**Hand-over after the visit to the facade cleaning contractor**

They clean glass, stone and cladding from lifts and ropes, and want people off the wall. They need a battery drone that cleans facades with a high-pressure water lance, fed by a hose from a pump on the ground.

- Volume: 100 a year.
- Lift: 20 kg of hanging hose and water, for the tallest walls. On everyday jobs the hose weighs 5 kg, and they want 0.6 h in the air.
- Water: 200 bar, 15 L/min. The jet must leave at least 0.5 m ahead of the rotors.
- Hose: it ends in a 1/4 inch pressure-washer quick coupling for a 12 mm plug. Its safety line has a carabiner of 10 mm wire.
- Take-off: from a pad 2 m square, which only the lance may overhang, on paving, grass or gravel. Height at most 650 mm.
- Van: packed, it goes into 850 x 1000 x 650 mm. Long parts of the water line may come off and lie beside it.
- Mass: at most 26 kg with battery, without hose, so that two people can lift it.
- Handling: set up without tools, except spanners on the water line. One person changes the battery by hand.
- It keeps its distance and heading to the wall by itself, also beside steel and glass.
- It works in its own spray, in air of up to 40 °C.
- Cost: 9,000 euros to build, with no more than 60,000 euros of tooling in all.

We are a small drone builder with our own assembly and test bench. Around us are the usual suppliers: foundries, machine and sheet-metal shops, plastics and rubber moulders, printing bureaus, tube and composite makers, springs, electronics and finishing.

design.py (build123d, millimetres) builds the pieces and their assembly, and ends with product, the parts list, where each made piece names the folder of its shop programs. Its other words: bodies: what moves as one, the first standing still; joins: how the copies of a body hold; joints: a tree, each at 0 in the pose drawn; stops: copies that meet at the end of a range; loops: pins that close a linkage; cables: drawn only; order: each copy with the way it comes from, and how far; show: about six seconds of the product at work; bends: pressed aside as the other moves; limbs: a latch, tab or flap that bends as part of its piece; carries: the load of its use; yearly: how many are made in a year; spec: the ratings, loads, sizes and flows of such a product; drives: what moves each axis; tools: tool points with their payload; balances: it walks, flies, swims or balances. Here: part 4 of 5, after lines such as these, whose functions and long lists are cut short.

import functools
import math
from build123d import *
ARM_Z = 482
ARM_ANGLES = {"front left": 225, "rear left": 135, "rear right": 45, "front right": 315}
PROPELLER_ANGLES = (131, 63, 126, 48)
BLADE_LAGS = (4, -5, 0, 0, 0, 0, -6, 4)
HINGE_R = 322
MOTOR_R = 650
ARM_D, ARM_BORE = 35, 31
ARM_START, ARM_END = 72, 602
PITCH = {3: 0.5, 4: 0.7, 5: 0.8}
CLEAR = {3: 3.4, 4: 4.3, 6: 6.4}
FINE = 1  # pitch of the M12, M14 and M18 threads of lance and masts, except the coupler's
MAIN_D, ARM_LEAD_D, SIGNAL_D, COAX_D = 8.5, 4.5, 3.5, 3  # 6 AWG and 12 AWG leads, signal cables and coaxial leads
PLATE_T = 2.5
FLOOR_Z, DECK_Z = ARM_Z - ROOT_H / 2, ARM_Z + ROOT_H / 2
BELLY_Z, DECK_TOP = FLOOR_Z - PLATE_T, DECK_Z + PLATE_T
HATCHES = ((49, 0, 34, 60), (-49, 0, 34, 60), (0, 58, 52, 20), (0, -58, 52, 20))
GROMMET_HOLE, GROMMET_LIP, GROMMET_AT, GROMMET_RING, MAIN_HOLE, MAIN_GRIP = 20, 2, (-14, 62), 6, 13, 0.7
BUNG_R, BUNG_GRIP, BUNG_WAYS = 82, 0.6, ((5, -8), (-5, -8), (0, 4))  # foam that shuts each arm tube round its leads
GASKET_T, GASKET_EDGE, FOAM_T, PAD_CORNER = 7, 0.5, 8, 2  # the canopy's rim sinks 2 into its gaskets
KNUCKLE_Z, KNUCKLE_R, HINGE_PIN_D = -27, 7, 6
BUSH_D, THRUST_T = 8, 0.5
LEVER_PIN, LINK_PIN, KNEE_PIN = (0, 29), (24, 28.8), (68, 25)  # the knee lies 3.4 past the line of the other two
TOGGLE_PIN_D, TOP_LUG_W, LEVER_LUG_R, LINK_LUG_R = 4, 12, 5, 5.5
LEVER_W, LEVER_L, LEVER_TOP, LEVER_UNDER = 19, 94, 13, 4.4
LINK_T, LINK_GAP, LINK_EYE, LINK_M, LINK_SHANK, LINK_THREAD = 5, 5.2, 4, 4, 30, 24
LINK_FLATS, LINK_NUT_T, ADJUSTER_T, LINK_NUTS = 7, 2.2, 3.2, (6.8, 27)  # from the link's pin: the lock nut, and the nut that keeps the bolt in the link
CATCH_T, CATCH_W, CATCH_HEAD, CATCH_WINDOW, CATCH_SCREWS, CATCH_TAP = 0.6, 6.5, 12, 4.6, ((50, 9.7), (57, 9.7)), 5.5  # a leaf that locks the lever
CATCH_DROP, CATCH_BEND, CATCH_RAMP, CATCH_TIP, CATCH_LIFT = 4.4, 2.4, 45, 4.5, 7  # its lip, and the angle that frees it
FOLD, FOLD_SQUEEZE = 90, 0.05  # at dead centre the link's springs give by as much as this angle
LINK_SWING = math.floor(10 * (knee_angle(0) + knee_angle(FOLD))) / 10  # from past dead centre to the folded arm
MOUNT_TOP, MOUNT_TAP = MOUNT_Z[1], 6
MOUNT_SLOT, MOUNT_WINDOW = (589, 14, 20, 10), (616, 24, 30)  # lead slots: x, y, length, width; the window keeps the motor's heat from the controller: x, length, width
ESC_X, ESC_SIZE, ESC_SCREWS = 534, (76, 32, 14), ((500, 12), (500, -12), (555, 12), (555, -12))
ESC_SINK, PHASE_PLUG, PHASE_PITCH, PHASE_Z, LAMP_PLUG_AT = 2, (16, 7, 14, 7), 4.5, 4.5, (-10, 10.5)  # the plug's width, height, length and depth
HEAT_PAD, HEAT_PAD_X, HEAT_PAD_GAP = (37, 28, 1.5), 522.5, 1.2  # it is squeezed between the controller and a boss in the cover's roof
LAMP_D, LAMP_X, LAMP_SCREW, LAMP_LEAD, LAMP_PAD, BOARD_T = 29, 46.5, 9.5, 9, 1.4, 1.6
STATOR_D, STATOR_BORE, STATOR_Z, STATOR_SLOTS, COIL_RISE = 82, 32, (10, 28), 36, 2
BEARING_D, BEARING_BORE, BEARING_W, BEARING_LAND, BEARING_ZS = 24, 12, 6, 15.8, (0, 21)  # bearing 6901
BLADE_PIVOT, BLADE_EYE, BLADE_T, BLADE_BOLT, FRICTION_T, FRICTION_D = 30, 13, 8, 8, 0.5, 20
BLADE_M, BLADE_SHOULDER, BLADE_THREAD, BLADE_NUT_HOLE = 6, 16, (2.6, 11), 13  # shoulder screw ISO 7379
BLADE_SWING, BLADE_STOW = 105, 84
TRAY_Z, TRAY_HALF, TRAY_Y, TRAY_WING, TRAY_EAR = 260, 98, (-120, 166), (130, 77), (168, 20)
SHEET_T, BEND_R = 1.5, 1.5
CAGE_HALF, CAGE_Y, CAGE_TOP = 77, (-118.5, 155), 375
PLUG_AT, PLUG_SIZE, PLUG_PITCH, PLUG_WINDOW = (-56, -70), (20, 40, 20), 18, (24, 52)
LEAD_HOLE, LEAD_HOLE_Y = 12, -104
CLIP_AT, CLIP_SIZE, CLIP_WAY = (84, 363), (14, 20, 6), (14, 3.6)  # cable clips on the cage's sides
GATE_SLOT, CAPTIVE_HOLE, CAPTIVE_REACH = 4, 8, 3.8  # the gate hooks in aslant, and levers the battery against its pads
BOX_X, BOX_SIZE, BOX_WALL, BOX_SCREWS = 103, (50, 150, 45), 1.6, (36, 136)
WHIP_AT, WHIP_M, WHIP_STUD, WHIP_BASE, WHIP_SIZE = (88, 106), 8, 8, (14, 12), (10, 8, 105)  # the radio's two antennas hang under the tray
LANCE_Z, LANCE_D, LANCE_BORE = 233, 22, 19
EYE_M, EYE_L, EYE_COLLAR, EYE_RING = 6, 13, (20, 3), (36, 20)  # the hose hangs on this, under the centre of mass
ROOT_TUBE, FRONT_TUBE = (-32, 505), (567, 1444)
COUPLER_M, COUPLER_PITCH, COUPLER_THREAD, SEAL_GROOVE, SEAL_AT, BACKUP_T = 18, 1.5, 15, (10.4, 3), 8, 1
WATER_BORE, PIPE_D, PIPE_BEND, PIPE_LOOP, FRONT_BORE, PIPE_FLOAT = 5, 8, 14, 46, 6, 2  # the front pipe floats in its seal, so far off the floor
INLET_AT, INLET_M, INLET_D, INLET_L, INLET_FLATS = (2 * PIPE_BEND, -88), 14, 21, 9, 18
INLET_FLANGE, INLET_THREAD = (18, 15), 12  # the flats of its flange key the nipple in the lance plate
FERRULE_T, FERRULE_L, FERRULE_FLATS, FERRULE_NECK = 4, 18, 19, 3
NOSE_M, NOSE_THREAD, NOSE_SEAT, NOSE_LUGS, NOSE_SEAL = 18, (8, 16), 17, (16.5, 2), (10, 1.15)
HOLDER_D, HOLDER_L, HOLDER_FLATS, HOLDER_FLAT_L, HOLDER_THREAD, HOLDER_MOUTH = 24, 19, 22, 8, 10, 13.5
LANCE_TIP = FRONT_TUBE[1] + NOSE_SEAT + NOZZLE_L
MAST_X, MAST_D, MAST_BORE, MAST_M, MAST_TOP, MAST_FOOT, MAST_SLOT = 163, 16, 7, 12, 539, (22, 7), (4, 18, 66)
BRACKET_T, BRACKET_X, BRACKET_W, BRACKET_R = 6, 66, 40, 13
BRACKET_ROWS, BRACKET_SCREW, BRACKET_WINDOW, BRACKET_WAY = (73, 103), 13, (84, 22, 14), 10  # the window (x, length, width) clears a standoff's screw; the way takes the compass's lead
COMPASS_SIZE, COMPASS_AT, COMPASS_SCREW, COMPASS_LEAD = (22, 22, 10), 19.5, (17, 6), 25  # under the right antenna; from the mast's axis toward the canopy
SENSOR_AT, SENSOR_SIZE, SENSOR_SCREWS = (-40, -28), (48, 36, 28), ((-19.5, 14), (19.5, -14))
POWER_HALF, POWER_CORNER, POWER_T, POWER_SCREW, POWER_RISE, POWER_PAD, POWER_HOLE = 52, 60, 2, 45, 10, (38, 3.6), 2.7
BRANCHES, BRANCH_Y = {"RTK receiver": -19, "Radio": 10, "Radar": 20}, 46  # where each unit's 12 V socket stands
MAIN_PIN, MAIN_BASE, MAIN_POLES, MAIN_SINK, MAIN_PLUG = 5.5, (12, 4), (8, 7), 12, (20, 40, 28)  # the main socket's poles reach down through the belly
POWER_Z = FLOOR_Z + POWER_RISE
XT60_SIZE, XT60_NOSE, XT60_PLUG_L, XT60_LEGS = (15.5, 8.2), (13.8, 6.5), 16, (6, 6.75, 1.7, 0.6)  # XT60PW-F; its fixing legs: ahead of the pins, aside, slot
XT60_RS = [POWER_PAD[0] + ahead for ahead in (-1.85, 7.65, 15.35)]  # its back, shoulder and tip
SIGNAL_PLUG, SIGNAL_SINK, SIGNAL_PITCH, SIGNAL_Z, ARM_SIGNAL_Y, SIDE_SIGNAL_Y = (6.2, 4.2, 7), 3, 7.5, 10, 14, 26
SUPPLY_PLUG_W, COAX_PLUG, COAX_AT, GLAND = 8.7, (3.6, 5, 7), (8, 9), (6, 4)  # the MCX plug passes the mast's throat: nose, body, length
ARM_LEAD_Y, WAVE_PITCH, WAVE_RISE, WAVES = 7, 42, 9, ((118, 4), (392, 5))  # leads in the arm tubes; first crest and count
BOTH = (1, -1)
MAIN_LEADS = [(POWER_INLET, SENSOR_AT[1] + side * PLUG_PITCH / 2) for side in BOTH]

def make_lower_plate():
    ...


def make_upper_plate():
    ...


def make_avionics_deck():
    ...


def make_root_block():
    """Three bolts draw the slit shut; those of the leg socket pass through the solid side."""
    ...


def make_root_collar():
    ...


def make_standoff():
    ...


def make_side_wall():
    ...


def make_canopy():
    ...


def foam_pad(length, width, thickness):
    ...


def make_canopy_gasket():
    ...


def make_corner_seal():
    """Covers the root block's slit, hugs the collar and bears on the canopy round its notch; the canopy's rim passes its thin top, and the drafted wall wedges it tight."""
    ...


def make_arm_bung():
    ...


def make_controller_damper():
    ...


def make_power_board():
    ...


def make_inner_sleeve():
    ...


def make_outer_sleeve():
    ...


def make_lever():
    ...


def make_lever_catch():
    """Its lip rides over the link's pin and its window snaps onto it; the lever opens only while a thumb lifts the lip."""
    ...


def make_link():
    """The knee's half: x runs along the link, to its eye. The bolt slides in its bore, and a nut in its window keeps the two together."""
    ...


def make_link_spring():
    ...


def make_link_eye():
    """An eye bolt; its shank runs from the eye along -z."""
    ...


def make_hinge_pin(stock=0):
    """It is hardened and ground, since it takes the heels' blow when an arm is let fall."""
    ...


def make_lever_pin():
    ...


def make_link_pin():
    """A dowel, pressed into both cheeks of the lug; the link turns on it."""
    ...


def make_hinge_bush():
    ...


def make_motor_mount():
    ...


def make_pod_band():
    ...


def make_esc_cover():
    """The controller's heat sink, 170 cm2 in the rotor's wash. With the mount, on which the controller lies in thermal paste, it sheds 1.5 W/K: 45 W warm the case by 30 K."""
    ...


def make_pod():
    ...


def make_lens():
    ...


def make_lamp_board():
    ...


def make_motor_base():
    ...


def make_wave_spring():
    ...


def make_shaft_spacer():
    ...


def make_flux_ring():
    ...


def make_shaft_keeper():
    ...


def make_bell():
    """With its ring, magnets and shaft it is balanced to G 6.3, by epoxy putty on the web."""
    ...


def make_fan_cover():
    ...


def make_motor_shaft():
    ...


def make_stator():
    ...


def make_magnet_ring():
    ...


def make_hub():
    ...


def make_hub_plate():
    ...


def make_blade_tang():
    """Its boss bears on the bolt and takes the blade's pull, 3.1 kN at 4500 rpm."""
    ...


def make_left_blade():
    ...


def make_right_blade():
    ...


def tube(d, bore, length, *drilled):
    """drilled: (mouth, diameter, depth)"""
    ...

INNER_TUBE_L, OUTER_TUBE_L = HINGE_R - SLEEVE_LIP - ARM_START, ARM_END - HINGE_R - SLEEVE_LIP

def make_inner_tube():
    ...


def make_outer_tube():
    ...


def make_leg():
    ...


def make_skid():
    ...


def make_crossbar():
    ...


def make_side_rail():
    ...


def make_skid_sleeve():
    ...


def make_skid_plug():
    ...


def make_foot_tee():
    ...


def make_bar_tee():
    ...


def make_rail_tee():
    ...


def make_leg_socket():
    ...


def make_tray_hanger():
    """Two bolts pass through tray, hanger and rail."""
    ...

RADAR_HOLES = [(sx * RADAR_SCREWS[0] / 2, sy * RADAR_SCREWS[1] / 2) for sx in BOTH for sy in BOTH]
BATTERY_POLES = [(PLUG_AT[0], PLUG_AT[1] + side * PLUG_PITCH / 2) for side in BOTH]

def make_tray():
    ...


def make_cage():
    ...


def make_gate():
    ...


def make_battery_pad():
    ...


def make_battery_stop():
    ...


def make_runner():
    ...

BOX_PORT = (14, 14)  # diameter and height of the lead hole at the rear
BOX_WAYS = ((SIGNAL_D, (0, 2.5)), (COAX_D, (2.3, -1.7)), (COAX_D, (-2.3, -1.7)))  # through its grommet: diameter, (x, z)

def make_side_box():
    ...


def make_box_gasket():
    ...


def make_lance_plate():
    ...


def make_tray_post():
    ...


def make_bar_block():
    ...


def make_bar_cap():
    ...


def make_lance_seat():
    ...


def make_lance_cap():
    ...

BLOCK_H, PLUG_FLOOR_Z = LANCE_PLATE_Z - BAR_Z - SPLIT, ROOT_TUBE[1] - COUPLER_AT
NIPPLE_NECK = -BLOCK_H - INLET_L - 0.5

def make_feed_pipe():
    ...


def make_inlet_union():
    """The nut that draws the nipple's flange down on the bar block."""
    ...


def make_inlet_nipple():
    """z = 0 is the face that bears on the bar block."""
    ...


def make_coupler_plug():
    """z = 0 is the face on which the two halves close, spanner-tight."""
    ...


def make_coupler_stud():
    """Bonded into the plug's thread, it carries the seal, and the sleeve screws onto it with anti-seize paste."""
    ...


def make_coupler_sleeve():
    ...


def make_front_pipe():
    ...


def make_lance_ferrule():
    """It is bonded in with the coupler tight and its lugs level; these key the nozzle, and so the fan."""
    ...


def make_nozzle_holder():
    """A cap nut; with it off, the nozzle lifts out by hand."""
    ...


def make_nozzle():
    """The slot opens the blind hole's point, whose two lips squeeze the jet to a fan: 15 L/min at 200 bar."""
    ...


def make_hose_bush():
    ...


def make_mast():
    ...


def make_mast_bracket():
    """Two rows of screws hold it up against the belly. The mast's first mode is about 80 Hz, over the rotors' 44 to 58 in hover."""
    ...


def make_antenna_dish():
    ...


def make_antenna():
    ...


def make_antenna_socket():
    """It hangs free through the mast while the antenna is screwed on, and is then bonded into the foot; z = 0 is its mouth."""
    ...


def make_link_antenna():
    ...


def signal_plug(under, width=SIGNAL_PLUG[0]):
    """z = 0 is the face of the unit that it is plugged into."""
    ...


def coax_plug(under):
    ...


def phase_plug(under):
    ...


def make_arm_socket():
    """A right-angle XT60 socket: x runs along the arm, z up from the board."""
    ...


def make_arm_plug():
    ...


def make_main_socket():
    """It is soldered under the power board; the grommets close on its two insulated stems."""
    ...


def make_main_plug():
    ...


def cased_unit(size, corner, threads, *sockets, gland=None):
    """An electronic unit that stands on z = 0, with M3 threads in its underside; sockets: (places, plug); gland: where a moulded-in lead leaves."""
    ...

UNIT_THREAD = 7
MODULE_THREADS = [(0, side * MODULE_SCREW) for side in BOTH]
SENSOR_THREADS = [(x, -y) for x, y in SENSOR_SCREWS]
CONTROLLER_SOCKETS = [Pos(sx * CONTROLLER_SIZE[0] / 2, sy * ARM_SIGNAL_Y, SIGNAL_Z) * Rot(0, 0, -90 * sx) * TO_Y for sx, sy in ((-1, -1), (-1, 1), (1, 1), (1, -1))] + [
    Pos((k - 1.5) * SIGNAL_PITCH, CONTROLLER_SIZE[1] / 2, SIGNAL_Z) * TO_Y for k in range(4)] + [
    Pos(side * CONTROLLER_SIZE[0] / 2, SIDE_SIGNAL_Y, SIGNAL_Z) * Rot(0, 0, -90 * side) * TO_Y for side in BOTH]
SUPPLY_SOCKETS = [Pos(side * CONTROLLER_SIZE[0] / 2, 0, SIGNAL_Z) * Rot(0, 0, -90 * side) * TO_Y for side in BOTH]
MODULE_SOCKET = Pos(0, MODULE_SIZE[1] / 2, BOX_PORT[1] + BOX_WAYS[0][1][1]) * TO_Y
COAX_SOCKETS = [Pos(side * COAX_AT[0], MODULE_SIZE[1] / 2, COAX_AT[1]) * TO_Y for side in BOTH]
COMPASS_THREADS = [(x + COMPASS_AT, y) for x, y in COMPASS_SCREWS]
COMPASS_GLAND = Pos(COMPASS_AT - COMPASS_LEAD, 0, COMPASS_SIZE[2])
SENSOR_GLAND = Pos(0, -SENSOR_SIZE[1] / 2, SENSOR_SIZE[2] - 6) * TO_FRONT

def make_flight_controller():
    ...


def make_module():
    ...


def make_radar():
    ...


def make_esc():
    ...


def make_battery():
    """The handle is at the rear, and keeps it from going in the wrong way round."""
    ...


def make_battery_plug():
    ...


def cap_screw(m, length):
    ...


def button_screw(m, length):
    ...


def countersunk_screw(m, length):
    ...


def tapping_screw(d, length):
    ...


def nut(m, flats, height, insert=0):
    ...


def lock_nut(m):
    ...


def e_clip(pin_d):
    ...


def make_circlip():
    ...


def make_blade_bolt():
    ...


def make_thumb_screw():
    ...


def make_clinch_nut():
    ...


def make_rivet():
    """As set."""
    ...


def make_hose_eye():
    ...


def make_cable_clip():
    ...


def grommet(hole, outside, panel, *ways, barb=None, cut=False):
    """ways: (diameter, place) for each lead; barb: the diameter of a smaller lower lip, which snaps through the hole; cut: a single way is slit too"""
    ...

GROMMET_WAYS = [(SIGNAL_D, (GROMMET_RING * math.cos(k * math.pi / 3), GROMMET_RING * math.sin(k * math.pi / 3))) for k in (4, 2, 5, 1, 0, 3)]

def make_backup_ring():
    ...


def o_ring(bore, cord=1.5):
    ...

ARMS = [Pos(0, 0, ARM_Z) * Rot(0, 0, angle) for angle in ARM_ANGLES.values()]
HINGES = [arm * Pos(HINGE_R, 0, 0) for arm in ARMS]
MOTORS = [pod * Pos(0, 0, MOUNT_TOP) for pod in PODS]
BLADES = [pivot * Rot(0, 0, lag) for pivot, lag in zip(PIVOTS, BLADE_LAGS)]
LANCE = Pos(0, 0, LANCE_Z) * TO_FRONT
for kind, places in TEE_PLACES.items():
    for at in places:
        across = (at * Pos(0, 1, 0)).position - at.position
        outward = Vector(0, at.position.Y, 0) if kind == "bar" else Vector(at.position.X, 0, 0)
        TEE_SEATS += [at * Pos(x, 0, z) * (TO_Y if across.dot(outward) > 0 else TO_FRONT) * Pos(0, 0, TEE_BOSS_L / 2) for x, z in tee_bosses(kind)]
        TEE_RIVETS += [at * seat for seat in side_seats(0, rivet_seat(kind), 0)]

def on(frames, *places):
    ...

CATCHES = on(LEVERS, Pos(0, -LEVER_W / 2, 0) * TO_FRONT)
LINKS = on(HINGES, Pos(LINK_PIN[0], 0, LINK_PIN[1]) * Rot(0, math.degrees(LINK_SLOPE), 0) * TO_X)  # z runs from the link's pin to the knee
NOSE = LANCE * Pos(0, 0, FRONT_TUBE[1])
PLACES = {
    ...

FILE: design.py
    "Nozzle seal": [NOSE * Pos(0, 0, NOSE_SEAT - NOSE_SEAL[1] / 2)],
    "Nozzle holder": [NOSE * Pos(0, 0, FERRULE_T + FERRULE_NECK)],
    "Nozzle": [LANCE * Pos(0, 0, LANCE_TIP)],
}
SOCKETS_OF = {
    "Signal plug": {"Flight controller": CONTROLLER_SOCKETS, "RTK receiver": [MODULE_SOCKET], "Radio": [MODULE_SOCKET]},
    "Supply plug": {"Flight controller": SUPPLY_SOCKETS},
    "Coax plug": {"Antenna socket": [Pos()], "RTK receiver": COAX_SOCKETS, "Radio": COAX_SOCKETS}}
for plug, owners in SOCKETS_OF.items():
    PLACES[plug] = [place for name, sockets in owners.items() for place in on(PLACES[name], *sockets)]


def copies(name, piece):
    return [place * piece for place in PLACES[name]]


if __name__ == "__main__":
    assembly = Compound(children=[
        *copies("Lower plate", make_lower_plate()),  # Lower plate
        *copies("Upper plate", make_upper_plate()),  # Upper plate
        *copies("Avionics deck", make_avionics_deck()),  # Avionics deck
        *copies("Root block", make_root_block()),  # Root block
        *copies("Root collar", make_root_collar()),  # Root collar
        *copies("Root bolt", cap_screw(4, 60)),  # Root bolt
        *copies("Root key", button_screw(4, 12)),  # Root key
        *copies("Corner seal", make_corner_seal()),  # Corner seal
        *copies("Root nut", lock_nut(4)),  # Root nut
        *copies("Standoff", make_standoff()),  # Standoff
        *copies("Standoff screw", button_screw(3, 8)),  # Standoff screw
        *copies("Side wall", make_side_wall()),  # Side wall
        *copies("Wall screw", tapping_screw(2.9, 9.5)),  # Wall screw
        *copies("Grommet", grommet(GROMMET_HOLE, 25, PLATE_T, *GROMMET_WAYS)),  # Grommet
        *copies("Main grommet", grommet(MAIN_HOLE, 17, PLATE_T, (MAIN_D - MAIN_GRIP, (0, 0)), barb=14.4)),  # Main grommet
        *copies("Canopy", make_canopy()),  # Canopy
        *copies("Canopy gasket", make_canopy_gasket()),  # Canopy gasket
        *copies("Canopy screw", tapping_screw(2.9, 9.5)),  # Canopy screw
        *copies("Power board", make_power_board()),  # Power board
        *copies("Board standoff", nut(3, 5.5, POWER_RISE)),  # Board standoff
        *copies("Board screw", button_screw(3, 6)),  # Board screw
        *copies("Main socket", make_main_socket()),  # Main socket
        *copies("Main plug", make_main_plug()),  # Main plug
        *copies("Arm socket", make_arm_socket()),  # Arm socket
        *copies("Arm plug", make_arm_plug()),  # Arm plug
        *copies("Signal plug", signal_plug(0)),  # Signal plug
        *copies("Supply plug", signal_plug(0, SUPPLY_PLUG_W)),  # Supply plug
        *copies("Coax plug", coax_plug(0)),  # Coax plug
        *copies("Controller damper", make_controller_damper()),  # Controller damper
        *copies("Flight controller", make_flight_controller()),  # Flight controller
        *copies("Current sensor", cased_unit(SENSOR_SIZE, 4, SENSOR_THREADS, gland=SENSOR_GLAND)),  # Current sensor
        *copies("Sensor screw", button_screw(3, 8)),  # Sensor screw
        *copies("Mast bracket", make_mast_bracket()),  # Mast bracket
        *copies("Bracket screw", button_screw(4, 16)),  # Bracket screw
        *copies("Bracket nut", lock_nut(4)),  # Bracket nut
        *copies("Mast", make_mast()),  # Mast
        *copies("Mast nut", nut(MAST_M, 18, 6)),  # Mast nut
        *copies("Antenna dish", make_antenna_dish()),  # Antenna dish
        *copies("Antenna", make_antenna()),  # Antenna
        *copies("Antenna socket", make_antenna_socket()),  # Antenna socket
        *copies("Compass", cased_unit(COMPASS_SIZE, 3, COMPASS_THREADS, gland=COMPASS_GLAND)),  # Compass
        *copies("Bracket grommet", grommet(BRACKET_WAY, 14, BRACKET_T, (SIGNAL_D, (0, 0)), barb=11.4, cut=True)),  # Bracket grommet
        *copies("Compass screw", countersunk_screw(3, 10)),  # Compass screw
        *copies("Inner tube", make_inner_tube()),  # Inner tube
        *copies("Arm bung", make_arm_bung()),  # Arm bung
        *copies("Outer tube", make_outer_tube()),  # Outer tube
        *copies("Inner sleeve", make_inner_sleeve()),  # Inner sleeve
        *copies("Outer sleeve", make_outer_sleeve()),  # Outer sleeve
        *copies("Sleeve screw", cap_screw(4, 14)),  # Sleeve screw
        *copies("Sleeve key", button_screw(4, 6)),  # Sleeve key
        *copies("Hinge bush", make_hinge_bush()),  # Hinge bush
        *copies("Thrust washer", tube(12, HINGE_PIN_D + 0.2, THRUST_T)),  # Thrust washer
        *copies("Hinge pin", make_hinge_pin()),  # Hinge pin
        *copies("Hinge clip", e_clip(HINGE_PIN_D)),  # Hinge clip
        *copies("Lever", make_lever()),  # Lever
        *copies("Lever catch", make_lever_catch()),  # Lever catch
        *copies("Catch screw", button_screw(3, 5)),  # Catch screw
        *copies("Lever pin", make_lever_pin()),  # Lever pin

        *copies("Lever clip", e_clip(TOGGLE_PIN_D)),  # Lever clip
        *copies("Link", make_link()),  # Link
        *copies("Link eye", make_link_eye()),  # Link eye
        *copies("Link adjuster", nut(LINK_M, LINK_FLATS, ADJUSTER_T)),  # Link adjuster
        *copies("Link nut", nut(LINK_M, LINK_FLATS, LINK_NUT_T)),  # Link nut
        *copies("Link spring", make_link_spring()),  # Link spring
        *copies("Link pin", make_link_pin()),  # Link pin
        *copies("Motor mount", make_motor_mount()),  # Motor mount
        *copies("Mount key", cap_screw(4, 14)),  # Mount key
        *copies("Pod band", make_pod_band()),  # Pod band
        *copies("Band screw", cap_screw(3, 30)),  # Band screw
        *copies("Speed controller", make_esc()),  # Speed controller
        *copies("Phase plug", phase_plug(0)),  # Phase plug
        *copies("Lamp plug", signal_plug(0)),  # Lamp plug
        *copies("Controller screw", button_screw(3, 16)),  # Controller screw
        *copies("Thermal pad", foam_pad(*HEAT_PAD)),  # Thermal pad
        *copies("ESC cover", make_esc_cover()),  # ESC cover
        *copies("Cover screw", button_screw(3, 6)),  # Cover screw
        *copies("Pod", make_pod()),  # Pod
        *copies("Pod screw", button_screw(3, 6)),  # Pod screw
        *copies("Lamp board", make_lamp_board()),  # Lamp board
        *copies("Lamp screw", tapping_screw(2.2, 6.5)),  # Lamp screw
        *copies("Lens", make_lens()),  # Lens
        *copies("Motor base", make_motor_base()),  # Motor base
        *copies("Motor screw", cap_screw(4, 10)),  # Motor screw
        *copies("Stator", make_stator()),  # Stator
        *copies("Bearing outer ring", tube(BEARING_D, BEARING_LAND + 0.1, BEARING_W)),  # Bearing outer ring
        *copies("Bearing inner ring", tube(BEARING_LAND, BEARING_BORE, BEARING_W)),  # Bearing inner ring
        *copies("Wave spring", make_wave_spring()),  # Wave spring
        *copies("Shaft spacer", make_shaft_spacer()),  # Shaft spacer
        *copies("Circlip", make_circlip()),  # Circlip
        *copies("Bell", make_bell()),  # Bell
        *copies("Flux ring", make_flux_ring()),  # Flux ring
        *copies("Magnet ring", make_magnet_ring()),  # Magnet ring
        *copies("Motor shaft", make_motor_shaft()),  # Motor shaft
        *copies("Shaft keeper", make_shaft_keeper()),  # Shaft keeper
        *copies("Shaft screw", button_screw(5, 10)),  # Shaft screw
        *copies("Fan cover", make_fan_cover()),  # Fan cover
        *copies("Fan screw", button_screw(3, 8)),  # Fan screw
        *copies("Hub", make_hub()),  # Hub
        *copies("Hub plate", make_hub_plate()),  # Hub plate
        *copies("Hub screw", button_screw(4, 30)),  # Hub screw
        *copies("Blade bolt", make_blade_bolt()),  # Blade bolt
        *copies("Blade nut", lock_nut(BLADE_M)),  # Blade nut
        *copies("Friction washer", tube(FRICTION_D, BLADE_BOLT + 0.2, FRICTION_T)),  # Friction washer
        *copies("Left blade", make_left_blade()),  # Left blade
        *copies("Right blade", make_right_blade()),  # Right blade
        *copies("Blade tang", make_blade_tang()),  # Blade tang
        *copies("Skid", make_skid()),  # Skid
        *copies("Skid sleeve", make_skid_sleeve()),  # Skid sleeve
        *copies("Skid plug", make_skid_plug()),  # Skid plug
        *copies("Leg", make_leg()),  # Leg
        *copies("Foot tee", make_foot_tee()),  # Foot tee
        *copies("Bar tee", make_bar_tee()),  # Bar tee
        *copies("Rail tee", make_rail_tee()),  # Rail tee
        *copies("Tee screw", cap_screw(3, 16)),  # Tee screw
        *copies("Tee nut", lock_nut(3)),  # Tee nut
        *copies("Tee rivet", make_rivet()),  # Tee rivet
        *copies("Crossbar", make_crossbar()),  # Crossbar
        *copies("Side rail", make_side_rail()),  # Side rail
        *copies("Tray hanger", make_tray_hanger()),  # Tray hanger
        *copies("Hanger screw", cap_screw(4, 50)),  # Hanger screw
        *copies("Hanger nut", lock_nut(4)),  # Hanger nut
        *copies("Leg socket", make_leg_socket()),  # Leg socket
        *copies("Leg bolt", cap_screw(4, 35)),  # Leg bolt
        *copies("Leg nut", lock_nut(4)),  # Leg nut
        *copies("Socket screw", cap_screw(4, 8)),  # Socket screw
        *copies("Tray", make_tray()),  # Tray
        *copies("Tray post", make_tray_post()),  # Tray post
        *copies("Post screw", button_screw(4, 10)),  # Post screw
        *copies("Tray screw", countersunk_screw(4, 10)),  # Tray screw
        *copies("Cage", make_cage()),  # Cage
        *copies("Cage screw", button_screw(4, 10)),  # Cage screw
        *copies("Cage nut", lock_nut(4)),  # Cage nut
        *copies("Cage grommet", grommet(LEAD_HOLE, 16, SHEET_T, (8, (0, 0)))),  # Cage grommet
        *copies("Cable clip", make_cable_clip()),  # Cable clip
        *copies("Gate", make_gate()),  # Gate
        *copies("Gate nut", make_clinch_nut()),  # Gate nut
        *copies("Gate screw", make_thumb_screw()),  # Gate screw
        *copies("Battery pad", make_battery_pad()),  # Battery pad
        *copies("Battery stop", make_battery_stop()),  # Battery stop
        *copies("Stop screw", button_screw(4, 10)),  # Stop screw
        *copies("Battery runner", make_runner()),  # Battery runner
        *copies("Battery", make_battery()),  # Battery
        *copies("Battery plug", make_battery_plug()),  # Battery plug
        *copies("Radar", make_radar()),  # Radar
        *copies("Radar screw", button_screw(3, 6)),  # Radar screw
        *copies("Side box", make_side_box()),  # Side box
        *copies("Box gasket", make_box_gasket()),  # Box gasket
        *copies("Box screw", tapping_screw(2.9, 9.5)),  # Box screw
        *copies("Box grommet", grommet(BOX_PORT[0], 18, BOX_WALL, *[(d, (x, -z)) for d, (x, z) in BOX_WAYS])),  # Box grommet
        *copies("Radio", make_module()),  # Radio
        *copies("RTK receiver", make_module()),  # RTK receiver
        *copies("Module screw", button_screw(3, 8)),  # Module screw
        *copies("Link antenna", make_link_antenna()),  # Link antenna
        *copies("Link antenna nut", nut(WHIP_M, 13, 4)),  # Link antenna nut
        *copies("Lance plate", make_lance_plate()),  # Lance plate
        *copies("Hose eye", make_hose_eye()),  # Hose eye
        *copies("Eye nut", lock_nut(EYE_M)),  # Eye nut
        *copies("Bar block", make_bar_block()),  # Bar block
        *copies("Bar cap", make_bar_cap()),  # Bar cap
        *copies("Bar screw", cap_screw(4, 30)),  # Bar screw
        *copies("Lance seat", make_lance_seat()),  # Lance seat
        *copies("Lance seat screw", cap_screw(4, 10)),  # Lance seat screw
        *copies("Lance cap", make_lance_cap()),  # Lance cap
        *copies("Lance cap screw", cap_screw(3, 16)),  # Lance cap screw
        *copies("Root tube", tube(LANCE_D, LANCE_BORE, ROOT_TUBE[1] - ROOT_TUBE[0])),  # Root tube
        *copies("Feed pipe", make_feed_pipe()),  # Feed pipe
        *copies("Inlet union", make_inlet_union()),  # Inlet union
        *copies("Inlet nipple", make_inlet_nipple()),  # Inlet nipple
        *copies("Coupler plug", make_coupler_plug()),  # Coupler plug
        *copies("Coupler stud", make_coupler_stud()),  # Coupler stud
        *copies("Coupler seal", o_ring(PIPE_D)),  # Coupler seal
        *copies("Back-up ring", make_backup_ring()),  # Back-up ring
        *copies("Coupler sleeve", make_coupler_sleeve()),  # Coupler sleeve
        *copies("Front tube", tube(LANCE_D, LANCE_BORE, FRONT_TUBE[1] - FRONT_TUBE[0])),  # Front tube
        *copies("Front pipe", make_front_pipe()),  # Front pipe
        *copies("Hose bush", make_hose_bush()),  # Hose bush
        *copies("Lance ferrule", make_lance_ferrule()),  # Lance ferrule
        *copies("Nozzle seal", o_ring(7)),  # Nozzle seal
        *copies("Nozzle holder", make_nozzle_holder()),  # Nozzle holder
        *copies("Nozzle", make_nozzle()),  # Nozzle
    ])


# ---- The product

def made(name, material, finish, **more):
    return {name: {"folder": name.lower().replace(" ", "_"), "material": material, "finish": finish, **more}}


def standard(size, *names, finish="stainless steel"):
    return {name: {"bought": size, "finish": finish} for name in names}


def unit(name, what, material, finish, grams, **more):
    return {name: {"bought": what, "material": material, "finish": finish, "grams": grams, **more}}


def thread(male, d, pitch, start, end, at=(0, 0)):
    return {"male": male, "d": d, "pitch": pitch, "from": [*at, start], "to": [*at, end]}


def unit_threads(points):
    return [thread(False, 3, PITCH[3], 0, UNIT_THREAD, at) for at in points]


def carbon_tube(name, d, bore, length, work="cut"):
    grams = round(1.55 * math.pi / 4 * (d * d - bore * bore) * length / 1000)
    return unit(name, f"roll-wrapped 3K carbon fibre tube {d} x {bore}, {length} long, {work} to order", "carbon fibre", "#1f2022 plastic", grams)


AL, AL_HARD, AL_SHEET, STAINLESS, WETTED = "aluminium 6061-T6", "aluminium 7075-T6", "aluminium 5052-H32", "stainless steel 303", "stainless steel 316"
BLADE_PLASTIC = "PBT-GF30"
BLACK, BLACK_NYLON, WHITE, SILVER = "black anodised", "#202124 plastic", "white plastic", "aluminium"
PIECES = (
    made("Lower plate", AL_HARD, BLACK) | made("Upper plate", AL_HARD, BLACK) | made("Avionics deck", AL_SHEET, BLACK) | made("Root block", AL, BLACK)
    | made("Root collar", AL, BLACK) | made("Standoff", AL, BLACK) | made("Side wall", "PA12", BLACK_NYLON) | made("Canopy", "ASA", WHITE)
    | made("Canopy gasket", "foam", "black foam") | made("Corner seal", "foam", "black foam") | made("Arm bung", "foam", "black foam")  # all foam has closed cells
    | made("Controller damper", "foam", "black foam") | made("Power board", "FR4", "green")
    | made("Mast bracket", AL, SILVER) | made("Mast", AL, SILVER) | made("Antenna dish", "acetal (POM)", BLACK_NYLON)
    | made("Inner sleeve", AL_HARD, BLACK) | made("Outer sleeve", AL_HARD, BLACK) | made("Hinge bush", "phosphor bronze", "bronze")
    | made("Hinge pin", "alloy steel 42CrMo4", "nickel") | made("Lever", AL, BLACK) | made("Lever pin", "alloy steel 42CrMo4", "nickel")
    | made("Lever catch", "stainless spring steel 301", "blackened steel", flexible=True) | made("Link", STAINLESS, "stainless steel")
    | made("Motor mount", AL, BLACK) | made("Pod band", AL, BLACK) | made("ESC cover", "aluminium A356", "#202124 paint") | made("Pod", "ASA", WHITE)
    | made("Lamp board", "FR4", "white") | made("Lens", "PC", "milky white clear")
    | made("Motor base", AL, BLACK) | made("Shaft spacer", AL, SILVER) | made("Bell", AL, BLACK) | made("Flux ring", "mild steel S235", "white paint")
    | made("Motor shaft", STAINLESS, "stainless steel") | made("Shaft keeper", STAINLESS, "stainless steel") | made("Fan cover", AL_SHEET, BLACK)
    | made("Hub", AL_HARD, BLACK) | made("Hub plate", AL_HARD, BLACK) | made("Blade tang", AL_HARD, BLACK)
    | made("Left blade", BLADE_PLASTIC, "#2b2c30 plastic") | made("Right blade", BLADE_PLASTIC, "#2b2c30 plastic")
    | made("Skid", AL, BLACK) | made("Leg", AL, BLACK) | made("Crossbar", AL, BLACK) | made("Side rail", AL, BLACK) | made("Leg socket", AL, BLACK)
    | made("Skid sleeve", "foam", "#2a2a2c foam") | made("Skid plug", "ABS", BLACK_NYLON) | made("Tray hanger", "PA12", BLACK_NYLON)
    | made("Foot tee", "PA12", BLACK_NYLON) | made("Bar tee", "PA12", BLACK_NYLON) | made("Rail tee", "PA12", BLACK_NYLON)
    | made("Tray", AL_HARD, BLACK) | made("Cage", AL_SHEET, BLACK) | made("Gate", AL_SHEET, BLACK) | made("Battery pad", "foam", "black foam")
    | made("Battery stop", AL, BLACK) | made("Tray post", AL, BLACK) | made("Side box", "PA12", BLACK_NYLON) | made("Box gasket", "foam", "black foam")
    | made("Lance plate", AL, SILVER) | made("Bar block", AL, BLACK) | made("Bar cap", AL, BLACK) | made("Lance seat", AL, BLACK) | made("Lance cap", AL, BLACK)
    | made("Hose bush", "rubber EPDM", "black rubber") | made("Feed pipe", WETTED, "stainless steel") | made("Front pipe", WETTED, "stainless steel")
    | made("Inlet union", AL, "blue anodised", threads=[thread(False, INLET_M, FINE, 0, INLET_L)])
    | made("Inlet nipple", WETTED, "stainless steel", threads=[thread(True, INLET_M, FINE, NIPPLE_NECK, NIPPLE_NECK + INLET_THREAD)])
    | made("Coupler plug", AL, BLACK, threads=[thread(False, COUPLER_M, COUPLER_PITCH, PLUG_FLOOR_Z, 0)])
    | made("Coupler stud", WETTED, "stainless steel", threads=[thread(True, COUPLER_M, COUPLER_PITCH, PLUG_FLOOR_Z, COUPLER_THREAD)])
    | made("Coupler sleeve", AL, SILVER, threads=[thread(False, COUPLER_M, COUPLER_PITCH, 0, COUPLER_THREAD + 2)])
    | made("Lance ferrule", WETTED, "stainless steel", threads=[thread(True, NOSE_M, FINE, *NOSE_THREAD)])
    | made("Nozzle holder", "brass C360", "brass", threads=[thread(False, NOSE_M, FINE, 0, HOLDER_THREAD)]) | made("Nozzle", "stainless steel 420", "stainless steel")

    | carbon_tube("Inner tube", ARM_D, ARM_BORE, INNER_TUBE_L, "ground to h8, cut and drilled") | carbon_tube("Outer tube", ARM_D, ARM_BORE, OUTER_TUBE_L, "ground to h8, cut and drilled")
    | carbon_tube("Root tube", LANCE_D, LANCE_BORE, ROOT_TUBE[1] - ROOT_TUBE[0]) | carbon_tube("Front tube", LANCE_D, LANCE_BORE, FRONT_TUBE[1] - FRONT_TUBE[0])
    | unit("Stator", "frameless brushless outrunner motor 8218, 100 KV, 52 V 3000 W", "electrical steel M270-35A", "copper", 380)
    | unit("Magnet ring", "frameless brushless outrunner motor 8218, 100 KV, 52 V 3000 W", "NdFeB", "nickel", 95)
    | unit("Speed controller", "potted FOC speed controller 14S, 80 A, 120 A peak, with 12 V lamp output", "aluminium", "dark grey paint", 85)
    | unit("Thermal pad", "self-adhesive thermal gap pad 37 x 28 x 1.5, 6 W/m K", "silicone", "grey rubber", 4.5)
    | unit("Battery", "semi-solid lithium battery 14S 51.8 V 46 Ah, 138 A, 230 A for 10 s, with protection board, thermistor and CAN data link", "plastic", "#303236 plastic", 8400)
    | unit("Battery plug", "sealed two-pole anti-spark battery plug 200 A, 300 A peak, with data pins", "PA6", "black plastic", 45)
    | unit("Main socket", "keyed two-pole board socket 200 A, 300 A peak, with insulated stems", "PA6", "black plastic", 22)
    | unit("Main plug", "sealed latching two-pole plug 200 A, 300 A peak", "PA6", "black plastic", 38)
    | unit("Board standoff", "hexagon standoff M3 x 10, 5.5 across, female both ends", STAINLESS, "stainless steel", 1.5, threads=[thread(False, 3, PITCH[3], 0, POWER_RISE)])
    | unit("Arm socket", "right-angle board socket XT60PW, two poles, 60 A", "PA6", "yellow plastic", 4) | unit("Arm plug", "plug XT60, two poles, 60 A", "PA6", "yellow plastic", 4)
    | unit("Signal plug", "keyed signal plug, four poles at 1.25 mm, 1 A", "PA6", "white plastic", 0.2)
    | unit("Supply plug", "keyed supply plug, six poles at 1.25 mm, 1 A a pole", "PA6", "white plastic", 0.3)
    | unit("Lamp plug", "sealed keyed plug, two poles, 1 A", "PA6", "black plastic", 0.2) | unit("Phase plug", "sealed keyed motor plug, three poles, 60 A", "PA6", "yellow plastic", 5)
    | unit("Coax plug", "coaxial plug MCX, 50 ohm", "brass", "brass", 1) | unit("Antenna socket", "sealed coaxial cable socket MCX, 50 ohm, on the antenna's lead", "brass", "brass", 2)
    | unit("Current sensor", "potted Hall current sensor module 60 V 300 A with slow 200 A fuse and moulded-in lead", "aluminium", "aluminium", 70, threads=unit_threads(SENSOR_THREADS))
    | unit("Flight controller", "flight controller 5 V 3 W with two supply inputs, IMU, barometer and CAN", "aluminium", "dark grey paint", 90)
    | unit("Compass", "potted three-axis compass 5 V 0.1 W with moulded-in lead", "plastic", "black plastic", 9, threads=unit_threads(COMPASS_THREADS))
    | unit("RTK receiver", "dual-antenna RTK GNSS receiver 12 V 2 W", "aluminium", "dark grey paint", 75, threads=unit_threads(MODULE_THREADS))
    | unit("Radio", "2.4 GHz control and data radio 12 V 4 W", "aluminium", "dark grey paint", 75, threads=unit_threads(MODULE_THREADS))
    | unit("Radar", "sealed 77 GHz distance radar 12 V 2 W with moulded-in lead", "plastic", "#26272a plastic", 70, threads=unit_threads(RADAR_HOLES))
    | unit("Antenna", "GNSS patch antenna 88 mm, M12 x 1 foot, with coaxial lead", "ASA", WHITE, 105, threads=[thread(False, MAST_M, FINE, 0, 11)])
    | unit("Link antenna", "sealed 2.4 GHz whip antenna 105 long, M8 x 1 stud, with coaxial lead", "plastic", "black plastic", 14, threads=[thread(True, WHIP_M, FINE, 0, -WHIP_STUD)])
    | unit("Hose eye", "collar eye bolt M6 x 13, eye 20, stainless A2, 75 kg", "stainless steel 304", "stainless steel", 45, threads=[thread(True, EYE_M, 1, 0, -EYE_L)])
    | unit("Link eye", "swing bolt M4 x 30, eye 4 H8, stainless A4-80", WETTED, "stainless steel", 4, threads=[thread(True, LINK_M, PITCH[LINK_M], LINK_THREAD - LINK_SHANK, -LINK_SHANK)])
    | unit("Link spring", "stack of ten disc springs 10 x 4.2 x 0.6, stainless, free 8.5, 435 N at 6.75", "stainless spring steel 301", "stainless steel", 3, flexible=True)
    | unit("Thrust washer", "nylon shim washer 6.2 x 12 x 0.5", "PA6", "black plastic", 0.05)
    | unit("Tee rivet", "blind rivet 3.2 x 10, dome, aluminium, grip 5 to 7", "aluminium AlMg3.5", BLACK, 0.47, set=True)
    | unit("Battery runner", "self-adhesive nylon wear strip 8 x 2.5, 250 long", "PA6", "black plastic", 5.7)
    | unit("Back-up ring", "cut back-up ring 8 x 10.4 x 1", "PTFE", WHITE, 0.1, flexible=True)
    | unit("Blade bolt", "shoulder screw 8 x 16, M6, ISO 7379, A2", "stainless steel 304", "stainless steel", 13.5, threads=[thread(True, BLADE_M, 1, -BLADE_THREAD[0], -BLADE_THREAD[1])])
    | unit("Friction washer", "ptfe washer 8.2 x 20 x 0.5", "PTFE", "black plastic", 0.3)
    | unit("Gate screw", "captive knurled panel screw M4, spring-loaded, press-in ferrule for a hole of 8", STAINLESS, "stainless steel", 9,
           threads=[thread(True, 4, PITCH[4], -SHEET_T, -SHEET_T - CAPTIVE_REACH)])
    | unit("Circlip", "bore circlip DIN 472 24 x 1.2, groove 25.2 x 1.3", "stainless spring steel 301", "stainless steel", 1.4, flexible=True)
    | unit("Wave spring", "nested wave spring for a 24 bearing bore, three turns of 20 x 23.8 x 0.25, free 2.6, 65 N at 1.6", "stainless spring steel 301", "stainless steel", 0.8, flexible=True)
    | unit("Grommet", "split sealing grommet for a 20 mm hole, six ways of 3.5, 2.5 mm panel", "rubber", "black rubber", 3, flexible=True)
    | unit("Main grommet", "snap-in sealing grommet for a 13 mm hole, cable 8.5, 2.5 mm panel", "rubber", "black rubber", 0.9, flexible=True)
    | unit("Bracket grommet", "split snap-in grommet for a 10 mm hole, cable 3.5, 6 mm panel", "rubber", "black rubber", 1.1, flexible=True)
    | unit("Cage grommet", "rubber grommet for a 12 mm hole, 12 x 8, 1.5 mm panel", "rubber", "black rubber", 0.9, flexible=True)
    | unit("Box grommet", "split sealing grommet for a 14 mm hole, three ways of 3 to 3.5, 1.5 mm panel", "rubber", "black rubber", 1.3, flexible=True)
    | unit("Cable clip", "self-adhesive flat cable clip 20 x 14, opening 14 x 3.6", "PA6", "black plastic", 1)
    | standard("BEARING 6901", "Bearing outer ring", "Bearing inner ring") | standard("ISO2338 4x18", "Link pin")
    | standard("ORING 8x1.5", "Coupler seal", finish="black rubber") | standard("ORING 7x1.5", "Nozzle seal", finish="black rubber")
    | standard("ISO4762 M4x60", "Root bolt") | standard("ISO4762 M4x50", "Hanger screw") | standard("ISO4762 M4x35", "Leg bolt") | standard("ISO4762 M4x30", "Bar screw")
    | standard("ISO4762 M4x14", "Sleeve screw", "Mount key") | standard("ISO4762 M4x10", "Motor screw", "Lance seat screw") | standard("ISO4762 M4x8", "Socket screw")
    | standard("ISO4762 M3x30", "Band screw") | standard("ISO4762 M3x16", "Tee screw", "Lance cap screw")
    | standard("ISO7380 M5x10", "Shaft screw") | standard("ISO7380 M4x30", "Hub screw") | standard("ISO7380 M4x10", "Post screw", "Cage screw", "Stop screw")
    | standard("ISO10642 M4x10", "Tray screw") | standard("ISO10642 M3x10", "Compass screw") | standard("ISO7380 M4x16", "Bracket screw")
    | standard("ISO7380 M4x12", "Root key") | standard("ISO7380 M4x6", "Sleeve key") | standard("ISO7380 M3x16", "Controller screw") | standard("ISO7380 M3x5", "Catch screw")
    | standard("ISO7380 M3x8", "Standoff screw", "Sensor screw", "Fan screw", "Module screw") | standard("ISO7380 M3x6", "Board screw", "Cover screw", "Pod screw", "Radar screw")
    | standard("TAPPING 2.9x9.5", "Wall screw", "Canopy screw", "Box screw") | standard("TAPPING 2.2x6.5", "Lamp screw")
    | standard("ISO7040 M6", "Blade nut", "Eye nut") | standard("ISO10511 M4", "Root nut", "Leg nut", "Cage nut", "Bracket nut", "Hanger nut") | standard("ISO10511 M3", "Tee nut")
    | standard("ISO4035 M12x1", "Mast nut") | standard("ISO4035 M8x1", "Link antenna nut") | standard("ISO4035 M4", "Link nut") | standard("ISO4032 M4", "Link adjuster")
    | standard("CLINCH M4", "Gate nut") | standard("DIN6799 5", "Hinge clip") | standard("DIN6799 3.2", "Lever clip"))


def every(*pieces):
    return [f"{piece}-{k + 1}" for piece in pieces for k in range(len(PLACES[piece]))]


def share(piece, k, shares=4):
    """The copies of a piece that belong to arm, leg or side k."""
    count = len(PLACES[piece]) // shares
    return every(piece)[k * count:(k + 1) * count]


def of(k, *pieces):
    return [copy for piece in pieces for copy in share(piece, k)]


def place_of(copy):
    piece, _, number = copy.rpartition("-")
    return PLACES[piece][int(number) - 1]


def plugs_of(name, plug="Signal plug"):
    owners = [owner for owner, sockets in SOCKETS_OF[plug].items() for _ in on(PLACES[owner], *sockets)]
    return [copy for copy, owner in zip(every(plug), owners) if owner == name]


def point(frame, *at):
    return [round(v, 3) for v in (frame * Pos(*at)).position]


def way(frame, *along):
    return [round(v, 5) for v in ((frame * Pos(*along)).position - frame.position).normalized()]


def put(names, along, travel, frame=Pos()):
    return [{"put": names, "from": way(frame, *along), "travel": travel}]


def push(names, travel, along=(0, 0, 1)):
    """Steps for copies that each come in along an axis of their own: a screw, a nut, a pin."""
    ways = {}
    for name in names:
        ways.setdefault(tuple(way(place_of(name), *along)), []).append(name)
    return [{"put": together, "from": list(direction), "travel": travel} for direction, together in ways.items()]


def group(name, first, *steps):
    return [{"group": name, "steps": [{"put": first}, *[step for some in steps for step in some]]}]


def joined(how, pieces, *others):
    return [[piece, other, how] for some in others for piece, other in zip(pieces * (len(some) // len(pieces)), some)]


ABOVE_IT, BELOW_IT, OUTWARD, INWARD, AHEAD, ASTERN = (0, 0, 1), (0, 0, -1), (1, 0, 0), (-1, 0, 0), (0, -1, 0), (0, 1, 0)
BLADE_COPIES = every("Left blade")[:2] + every("Right blade")[:2] + every("Left blade")[2:] + every("Right blade")[2:]
bodies, joints, stops, loops, limbs, drives, joins, cables = {"frame": ["Lower plate-1"]}, [], [], [], [], [], [], []
arm_steps, propeller_steps, parking, stowing = [], [], {}, {}


def cable(d, finish, *stations):
    """stations: (body, frame, point, direction)"""
    cables.append({"d": d, "finish": f"{finish} rubber", "through": [[body, point(frame, *at), way(frame, *along)] for body, frame, at, along in stations]})


def fixed(*stations):
    return [("frame", Pos(), at, along) for at, along in stations]


def slack(arm, outer, y, rise, z):
    """A lead lies in waves in both tubes, which pay out as the arm folds; it crosses the hinge at z."""
    inside, outside = ([(start + k * WAVE_PITCH, y, rise * (-1) ** k) for k in range(count)] for start, count in WAVES)
    return [("frame", arm, at, OUTWARD) for at in inside + [(HINGE_R - 25, y, z)]] + [(outer, arm, at, OUTWARD) for at in [(HINGE_R + 25, y, z)] + outside]


def at_plug(copy, outward):
    """Where a lead leaves (1) or enters (-1) the back of a plug."""
    return "frame", place_of(copy), (0, 0, COAX_PLUG[2] if copy.startswith("Coax") else SIGNAL_PLUG[2] - SIGNAL_SINK), (0, 0, outward)


def through_bung(arm, at):
    return [("frame", arm, (r, *at), OUTWARD) for r in (BUNG_R, BUNG_R + GASKET_T)]

for k, corner in enumerate(ARM_ANGLES):
    arm, hinge, motor = ARMS[k], HINGES[k], MOTORS[k]
    outer, lever, link, catch, rotor = (f"{corner} {part}" for part in ("arm", "lever", "link", "catch", "rotor"))
    blades, tangs, washers = BLADE_COPIES[2 * k:2 * k + 2], of(k, "Blade tang"), of(k, "Friction washer")
    across, pins, clips, clamp_screws, keys = way(hinge, 0, 1, 0), of(k, "Lever pin"), of(k, "Lever clip"), of(k, "Sleeve screw"), of(k, "Sleeve key")
    races, cones, (lock, keeper) = of(k, "Bearing outer ring"), of(k, "Bearing inner ring"), of(k, "Link nut")

    bodies[outer] = clamp_screws[1:] + keys[1:] + of(
        k, "Outer sleeve", "Outer tube", "Hinge bush", "Link pin", "Motor mount", "Mount key", "Pod band", "Band screw", "Speed controller", "Phase plug", "Lamp plug", "Controller screw",
        "Thermal pad", "ESC cover", "Cover screw", "Pod", "Pod screw", "Lamp board", "Lamp screw", "Lens", "Motor base", "Motor screw", "Stator", "Bearing outer ring", "Wave spring", "Circlip")
    bodies[lever] = of(k, "Lever", "Lever catch", "Catch screw") + pins + clips
    bodies[link] = of(k, "Link", "Link eye", "Link adjuster", "Link nut", "Link spring")
    bodies[rotor] = of(k, "Bell", "Flux ring", "Magnet ring", "Motor shaft", "Bearing inner ring", "Shaft spacer", "Shaft keeper", "Shaft screw", "Fan cover", "Fan screw",
                       "Hub", "Hub plate", "Hub screw", "Blade bolt", "Blade nut", "Friction washer")
    hand = (-1) ** k
    parked = hand * (ARM_ANGLES[corner] + 90 - PROPELLER_ANGLES[k]) % 360  # the hub lies across the arm
    stowed = {f"{corner} blade {j + 1}": hand * (side * BLADE_STOW - BLADE_LAGS[2 * k + j]) for j, side in enumerate(BOTH)}
    parking[rotor] = parked
    stowing.update(stowed)
    root = CATCH_SCREWS[0][0] - CLEAR[3]  # the leaf bends from the rim of its first screw
    limbs.append({"name": catch, "of": of(k, "Lever catch")[0], "box": [[0, -LEVER_TOP, -1], [root, LEVER_TOP, 2 * CATCH_TIP]],
                  "at": point(CATCHES[k], root, CATCH_SCREWS[0][1], CATCH_T), "axis": way(CATCHES[k], 0, 1, 0), "range": [0, CATCH_LIFT]})
    joints += [
        # the link swings the lever up, down and back within one fold, so it has no range of its own
        {"name": lever, "type": "hinge", "on": "frame", "moves": lever, "at": point(hinge, LEVER_PIN[0], 0, LEVER_PIN[1]), "axis": way(hinge, 0, -1, 0)},
        {"name": link, "type": "hinge", "on": lever, "moves": link, "at": point(hinge, KNEE_PIN[0], 0, KNEE_PIN[1]), "axis": way(hinge, 0, -1, 0),
         "range": [0, LINK_SWING], "after": {rotor: parked, **stowed, catch: CATCH_LIFT}, "holds_by": of(k, "Lever catch", "Link pin")},
        {"name": f"{corner} fold", "type": "hinge", "on": "frame", "moves": outer, "at": point(hinge, 0, 0, KNUCKLE_Z), "axis": across, "range": [-FOLD_SQUEEZE, FOLD]},
        {"name": rotor, "type": "hinge", "on": outer, "moves": rotor, "at": point(motor, 0, 0, 0), "axis": [0, 0, hand]}]
    loops.append({"between": [link, outer], "at": point(hinge, LINK_PIN[0], 0, LINK_PIN[1]), "axis": across})
    stops += [{"joint": f"{corner} fold", "at": at, "between": of(k, "Outer sleeve", "Inner sleeve")} for at in (0, FOLD)]
    stops.append({"joint": link, "at": 0, "between": of(k, "Lever", "Outer sleeve")})
    drives.append({"joint": rotor, "by": of(k, "Stator", "Magnet ring"), "rated": 4, "peak": 5.5, "speed": 27000})
    for j, copy in enumerate(blades):
        name = f"{corner} blade {j + 1}"
        bodies[name] = [copy, tangs[j]]
        joints.append({"name": name, "type": "hinge", "on": rotor, "moves": name, "at": point(BLADES[2 * k + j], 0, 0, 0), "axis": [0, 0, hand],
                       "range": [side * BLADE_SWING - hand * BLADE_LAGS[2 * k + j] for side in (-1, 1)], "holds_by": [washers[2 * j + 1], copy]})

    joins += joined("clamp", of(k, "Inner tube"), of(k, "Root block")) + joined("clamp", of(k, "Outer tube"), of(k, "Motor mount", "Pod band")) + joined("overmould", blades, tangs)
    joins += joined("glue", of(k, "Motor base"), races) + joined("press", of(k, "Motor shaft"), cones)
    joins += [[*of(k, a, b), "glue"] for a, b in (
        ("Inner tube", "Inner sleeve"), ("Outer tube", "Outer sleeve"), ("Root collar", "Inner tube"), ("Corner seal", "Root block"), ("Stator", "Motor base"),
        ("Magnet ring", "Flux ring"), ("Flux ring", "Bell"), ("Lens", "Pod"), ("Thermal pad", "Speed controller"),
        ("Shaft screw", "Motor shaft"))]  # the last is a screw joint with strong thread lock
    joins += [[*of(k, a, b), "press"] for a, b in (
        ("Hinge bush", "Outer sleeve"), ("Link pin", "Outer sleeve"), ("Motor shaft", "Bell"), ("Arm bung", "Inner tube"), ("Phase plug", "Speed controller"), ("Lamp plug", "Speed controller"))]

    arm_steps += (
        group(f"{corner} bell", of(k, "Bell"), put(of(k, "Flux ring"), BELOW_IT, 20), put(of(k, "Magnet ring"), BELOW_IT, 30), put(of(k, "Motor shaft"), ABOVE_IT, 50),
              put(of(k, "Fan cover"), ABOVE_IT, 15), push(of(k, "Fan screw"), 15))
        + group(f"{corner} motor", of(k, "Motor base"), put(of(k, "Wave spring"), ABOVE_IT, 35), put([races[0], cones[0]], ABOVE_IT, 35), put(of(k, "Shaft spacer"), ABOVE_IT, 30),
                put([races[1], cones[1]], ABOVE_IT, 15), put(of(k, "Circlip"), ABOVE_IT, 10), put(of(k, "Stator"), ABOVE_IT, 30), put([f"@{corner} bell"], ABOVE_IT, 40),
                put(of(k, "Shaft keeper"), BELOW_IT, 10), push(of(k, "Shaft screw"), 15))
        + group(f"{corner} pod", of(k, "Pod"), push(of(k, "Lamp board"), 20), push(of(k, "Lamp screw"), 20), push(of(k, "Lens"), 10))
        + group(f"{corner} controller", of(k, "Speed controller"), push(of(k, "Phase plug", "Lamp plug"), 12), push(of(k, "Thermal pad"), 10))
        + group(link, of(k, "Link eye"), push([lock], 26), push(of(k, "Link adjuster"), 24), push(of(k, "Link spring"), 22), push(of(k, "Link"), 14, OUTWARD),
                [{"put": [keeper], "path": [[3.3 * v for v in way(LINKS[k], *ABOVE_IT)], [12 * v for v in way(LINKS[k], *INWARD)]]}])
        + group(f"{corner} hinge", of(k, "Outer sleeve"), push(of(k, "Hinge bush"), 35), put([f"@{link}"], ABOVE_IT, 20), push(of(k, "Link pin"), 35),
                put(of(k, "Inner sleeve"), INWARD, 25, hinge), put(of(k, "Thrust washer"), BELOW_IT, 20), push(of(k, "Hinge pin"), 45), push(of(k, "Hinge clip"), 15, (0, -1, 0)),
                put(of(k, "Lever"), ABOVE_IT, 20), push(pins, 40), push(clips, 12, (0, -1, 0)), push(of(k, "Lever catch"), 15), push(of(k, "Catch screw"), 15))
        + group(outer, of(k, "Motor mount"), put([f"@{corner} motor"], ABOVE_IT, 15), push(of(k, "Motor screw"), 30), put(of(k, "Outer tube"), BELOW_IT, 25),
                put(of(k, "Pod band"), BELOW_IT, 35), push(of(k, "Mount key"), 50), push(of(k, "Band screw"), 60), put([f"@{corner} controller"], ABOVE_IT, 50), push(of(k, "Controller screw"), 45),
                put(of(k, "ESC cover"), ABOVE_IT, 65), push(of(k, "Cover screw"), 25), put([f"@{corner} pod"], BELOW_IT, 60), push(of(k, "Pod screw"), 25),
                put([f"@{corner} hinge"], INWARD, 110, hinge), put(of(k, "Inner tube"), INWARD, 55, hinge), push(keys, 20), push(clamp_screws, 40),
                put(of(k, "Root collar"), INWARD, 80, hinge), put(of(k, "Arm bung"), INWARD, 25, hinge))
        + put([f"@{outer}"], OUTWARD, 75, hinge))
    moulded = [f"{corner} blade {j + 1}" for j in range(len(blades))]
    propeller_steps += (
        [step for name, tang, copy in zip(moulded, tangs, blades) for step in group(name, [tang], put([copy], ABOVE_IT, 15))]
        + group(f"{corner} propeller", of(k, "Hub"), put(washers[::2], ABOVE_IT, 15), *[put([f"@{name}"], ABOVE_IT, 30) for name in moulded], put(washers[1::2], ABOVE_IT, 20),
                put(of(k, "Hub plate"), ABOVE_IT, 20), push(of(k, "Blade bolt"), 35), push(of(k, "Blade nut"), 15))
        + put([f"@{corner} propeller"], ABOVE_IT, 40) + push(of(k, "Hub screw"), 35))

    esc_end, plug_z = ESC_X + ESC_SIZE[0] / 2, POWER_Z + POWER_T + XT60_SIZE[1] / 2 - ARM_Z
    (lamp_y, lamp_z), phase_z = LAMP_PLUG_AT, MOUNT_TOP + PHASE_Z
    for side, colour, at in zip(BOTH, ("red", "black"), BUNG_WAYS):
        y = side * ARM_LEAD_Y
        cable(ARM_LEAD_D, colour, ("frame", arm, (XT60_RS[1] + XT60_PLUG_L, side * POWER_PAD[1], plug_z), OUTWARD), *through_bung(arm, at), *slack(arm, outer, y, WAVE_RISE, -8),
              *[(outer, arm, at, along) for at, along in (
                ((ARM_END + 5, y, -10), OUTWARD), ((ARM_END + 20, side * 9.5, 4), (0, side * 0.18, 1)), ((ARM_END + 5, side * 12, 18), INWARD),
                ((MOUNT_SLOT[0], side * 12, 26), (-1, 0, 1.1)), ((esc_end, side * 12.5, 33), INWARD))])
    sx, sy = (math.copysign(1, v) for v in tuple(hinge.position)[:2])
    cable(SIGNAL_D, "grey", at_plug(plugs_of("Flight controller")[k], 1), *fixed(((sx * 41, sy * 17, DECK_Z), BELOW_IT)),
          ("frame", arm, (ARM_START - 4, *BUNG_WAYS[2]), OUTWARD), *through_bung(arm, BUNG_WAYS[2]), *slack(arm, outer, 0, -WAVE_RISE, -4),
          *[(outer, arm, at, along) for at, along in (((ARM_END + 10, 0, -8), OUTWARD), ((ARM_END + 25, 8, 4), (0, 0.7, 1)),
                                                      ((ARM_END + 8, 16.6, 16), INWARD), ((MOUNT_SLOT[0], 16.6, 26), (-1, 0, 1.1)), ((esc_end, 12, 39), (-1, -0.4, 0.4)))])
    for y in (-PHASE_PITCH, 0, PHASE_PITCH):
        cable(SIGNAL_D, "black", *[(outer, arm, at, along) for at, along in (
            ((esc_end + PHASE_PLUG[2] - PHASE_PLUG[3], y, phase_z), OUTWARD), ((MOTOR_R - 43, y, MOUNT_TOP + 3), OUTWARD), ((MOTOR_R - 31, y, MOUNT_TOP + STATOR_Z[0] - COIL_RISE), (1, 0, 1)))])
    for side, colour in zip(BOTH, ("red", "black")):
        y, pad = 0.75 * side - 16.6, side * LAMP_PAD
        cable(1.4, colour, *[(outer, arm, at, along) for at, along in (
            ((esc_end + SIGNAL_PLUG[2] - SIGNAL_SINK, lamp_y + 0.75 * side, MOUNT_TOP + lamp_z), OUTWARD), ((MOUNT_SLOT[0], y, 26), (1, 0, -1.1)), ((ARM_END + 16, y, 12), (1, 0, -0.3)),
            ((MOTOR_R + 20, pad, -LAMP_LEAD), OUTWARD), ((MOTOR_R + LAMP_X, pad, -LAMP_LEAD), OUTWARD))])

# Supply rails and what they feed
#   51.8 V, 138 A for good and 230 A for 10 s: battery, anti-spark plug (the isolator), fused current sensor, 6 AWG leads, main plug, power board; from there XT60 plugs and 12 AWG leads
#     to each speed controller, 34 A at rated torque and 56 A at peak; the flight controller allows 4 x 56 A for 10 s: 600 N on a fresh pack, 530 N at 45 V
#   battery: it reports cell volts, current and heat to the flight controller, and only warns while in flight. With 5 kg of hose the craft hovers on 68 A. With 20 kg it takes 130 A,
#     and comes down when the pack nears 138 A, at 48.7 V, after 0.2 h; the hanging hose gets lighter as it does
#   compass: it hangs under the right antenna, where the leads make 4 uT of level field at 130 A; the flight controller takes that off by the measured current
#   motors: three phase leads and a plug at each speed controller, which senses the rotor's angle and brakes electrically; no encoder or brake
#   12 V, three times 0.5 A: radio (0.33 A), RTK receiver and radar (0.17 A each) each have their own fuse, converter and socket on the power board, so that no fault takes two of them;
#     each lamp takes 12 V, 55 mA from its speed controller
#   5 V, twice 1 A: two converters, each with its own fuse, cable and two poles; either alone carries the flight controller, the compass and the current sensor, 0.64 A in all
#   signals: a cable from the flight controller to each speed controller, the radio, the radar, the receiver, the compass, the battery and the sensor; two coaxial leads each to receiver and radio
#   stop: the pilot's guarded switch, by radio, takes the throttle signal from all four speed controllers; if the link is lost it lands by itself; the pump is stopped on the ground
SENSOR_Z, SENSOR_ENDS = BELLY_Z - SENSOR_SIZE[2] + 6, [SENSOR_AT[0] + side * SENSOR_SIZE[0] / 2 for side in BOTH]
for colour, (_, pole), (x, y) in zip(("red", "black"), BATTERY_POLES, MAIN_LEADS):
    plug_z = place_of("Battery plug-1").position.Z + PLUG_SIZE[2] / 2
    cable(MAIN_D, colour, *fixed(((PLUG_AT[0] - PLUG_SIZE[0] / 2, pole, plug_z), INWARD), ((-97, (y + pole) / 2, (plug_z + SENSOR_Z) / 2), (0, y - pole, SENSOR_Z - plug_z)),
                                 ((SENSOR_ENDS[1], y, SENSOR_Z), OUTWARD)))
    cable(MAIN_D, colour, *fixed(((SENSOR_ENDS[0], y, SENSOR_Z), OUTWARD), ((x - MAIN_PLUG[0] / 2, y, SENSOR_Z), OUTWARD)))


def at_gland(name, gland):
    return "frame", PLACES[name][0] * gland, (0, 0, GLAND[1]), ABOVE_IT


def to_controller(n, start, *stations, branch=None):
    """A unit's cable, which goes on through the rear grommet and a hatch to the flight controller; that of a 12 V unit first has a plug in its own socket on the power board."""
    x, y = (middle + aside for middle, aside in zip(GROMMET_AT, GROMMET_WAYS[n][1]))
    plug = plugs_of("Flight controller")[len(ARMS) + n]
    plug_x, plug_y, _ = place_of(plug).position
    lead = [start, *fixed(*stations, ((x, y, BELLY_Z - 8), ABOVE_IT), ((x, y, 475), ABOVE_IT))]
    if branch:
        socket = (BRANCHES[branch], BRANCH_Y, POWER_Z + POWER_T)
        cable(SIGNAL_D, "black", *lead, *fixed(((x, y, 484), ABOVE_IT), ((*socket[:2], 484), BELOW_IT), (socket, BELOW_IT)))
        lead = fixed((socket, ABOVE_IT))
    hatch = (plug_x, HATCHES[2][1]) if plug_y > SIDE_SIGNAL_Y + 1 else (math.copysign(41, plug_x), plug_y)
    cable(SIGNAL_D, "black", *lead, *fixed(((*hatch, DECK_Z), ABOVE_IT)), at_plug(plug, -1))


def in_clip(side, lane, up):
    """A lead's way up (1) or down (-1) through the clip on one side of the cage; the lanes count from the front."""
    y = CLIP_AT[0] + (lane - 1.5) * (COAX_D + 0.3)
    return [((side * (CAGE_HALF + CLIP_SIZE[2] / 2), y, CLIP_AT[1] + end * up * CLIP_SIZE[0]), (0, 0, up)) for end in (-1, 1)]


def in_port(side, n, outward):
    """A lead's way out (1) or in (-1) through one way of a side box's grommet."""
    x, z = BOX_WAYS[n][1]
    return [((side * BOX_X + x, PORT_Y + end * outward * 2 * GROMMET_LIP, PORT_Z + z), (0, outward, 0)) for end in (-1, 1)]


PORT_Z, PORT_Y = TRAY_Z + BOX_PORT[1], BOX_SIZE[1] / 2
for n, name, side in ((1, "RTK receiver", -1), (3, "Radio", 1)):
    to_controller(n, at_plug(*plugs_of(name), 1), *in_port(side, 0, 1), ((side * 94, PORT_Y + 18, PORT_Z + 24), ABOVE_IT), *in_clip(side, 0, 1), ((side * 50, 68, 420), (-side, 0, 0.3)), branch=name)
to_controller(0, at_gland("Current sensor", SENSOR_GLAND), ((-26, 35, SENSOR_Z), (0.3, 1, 0)))
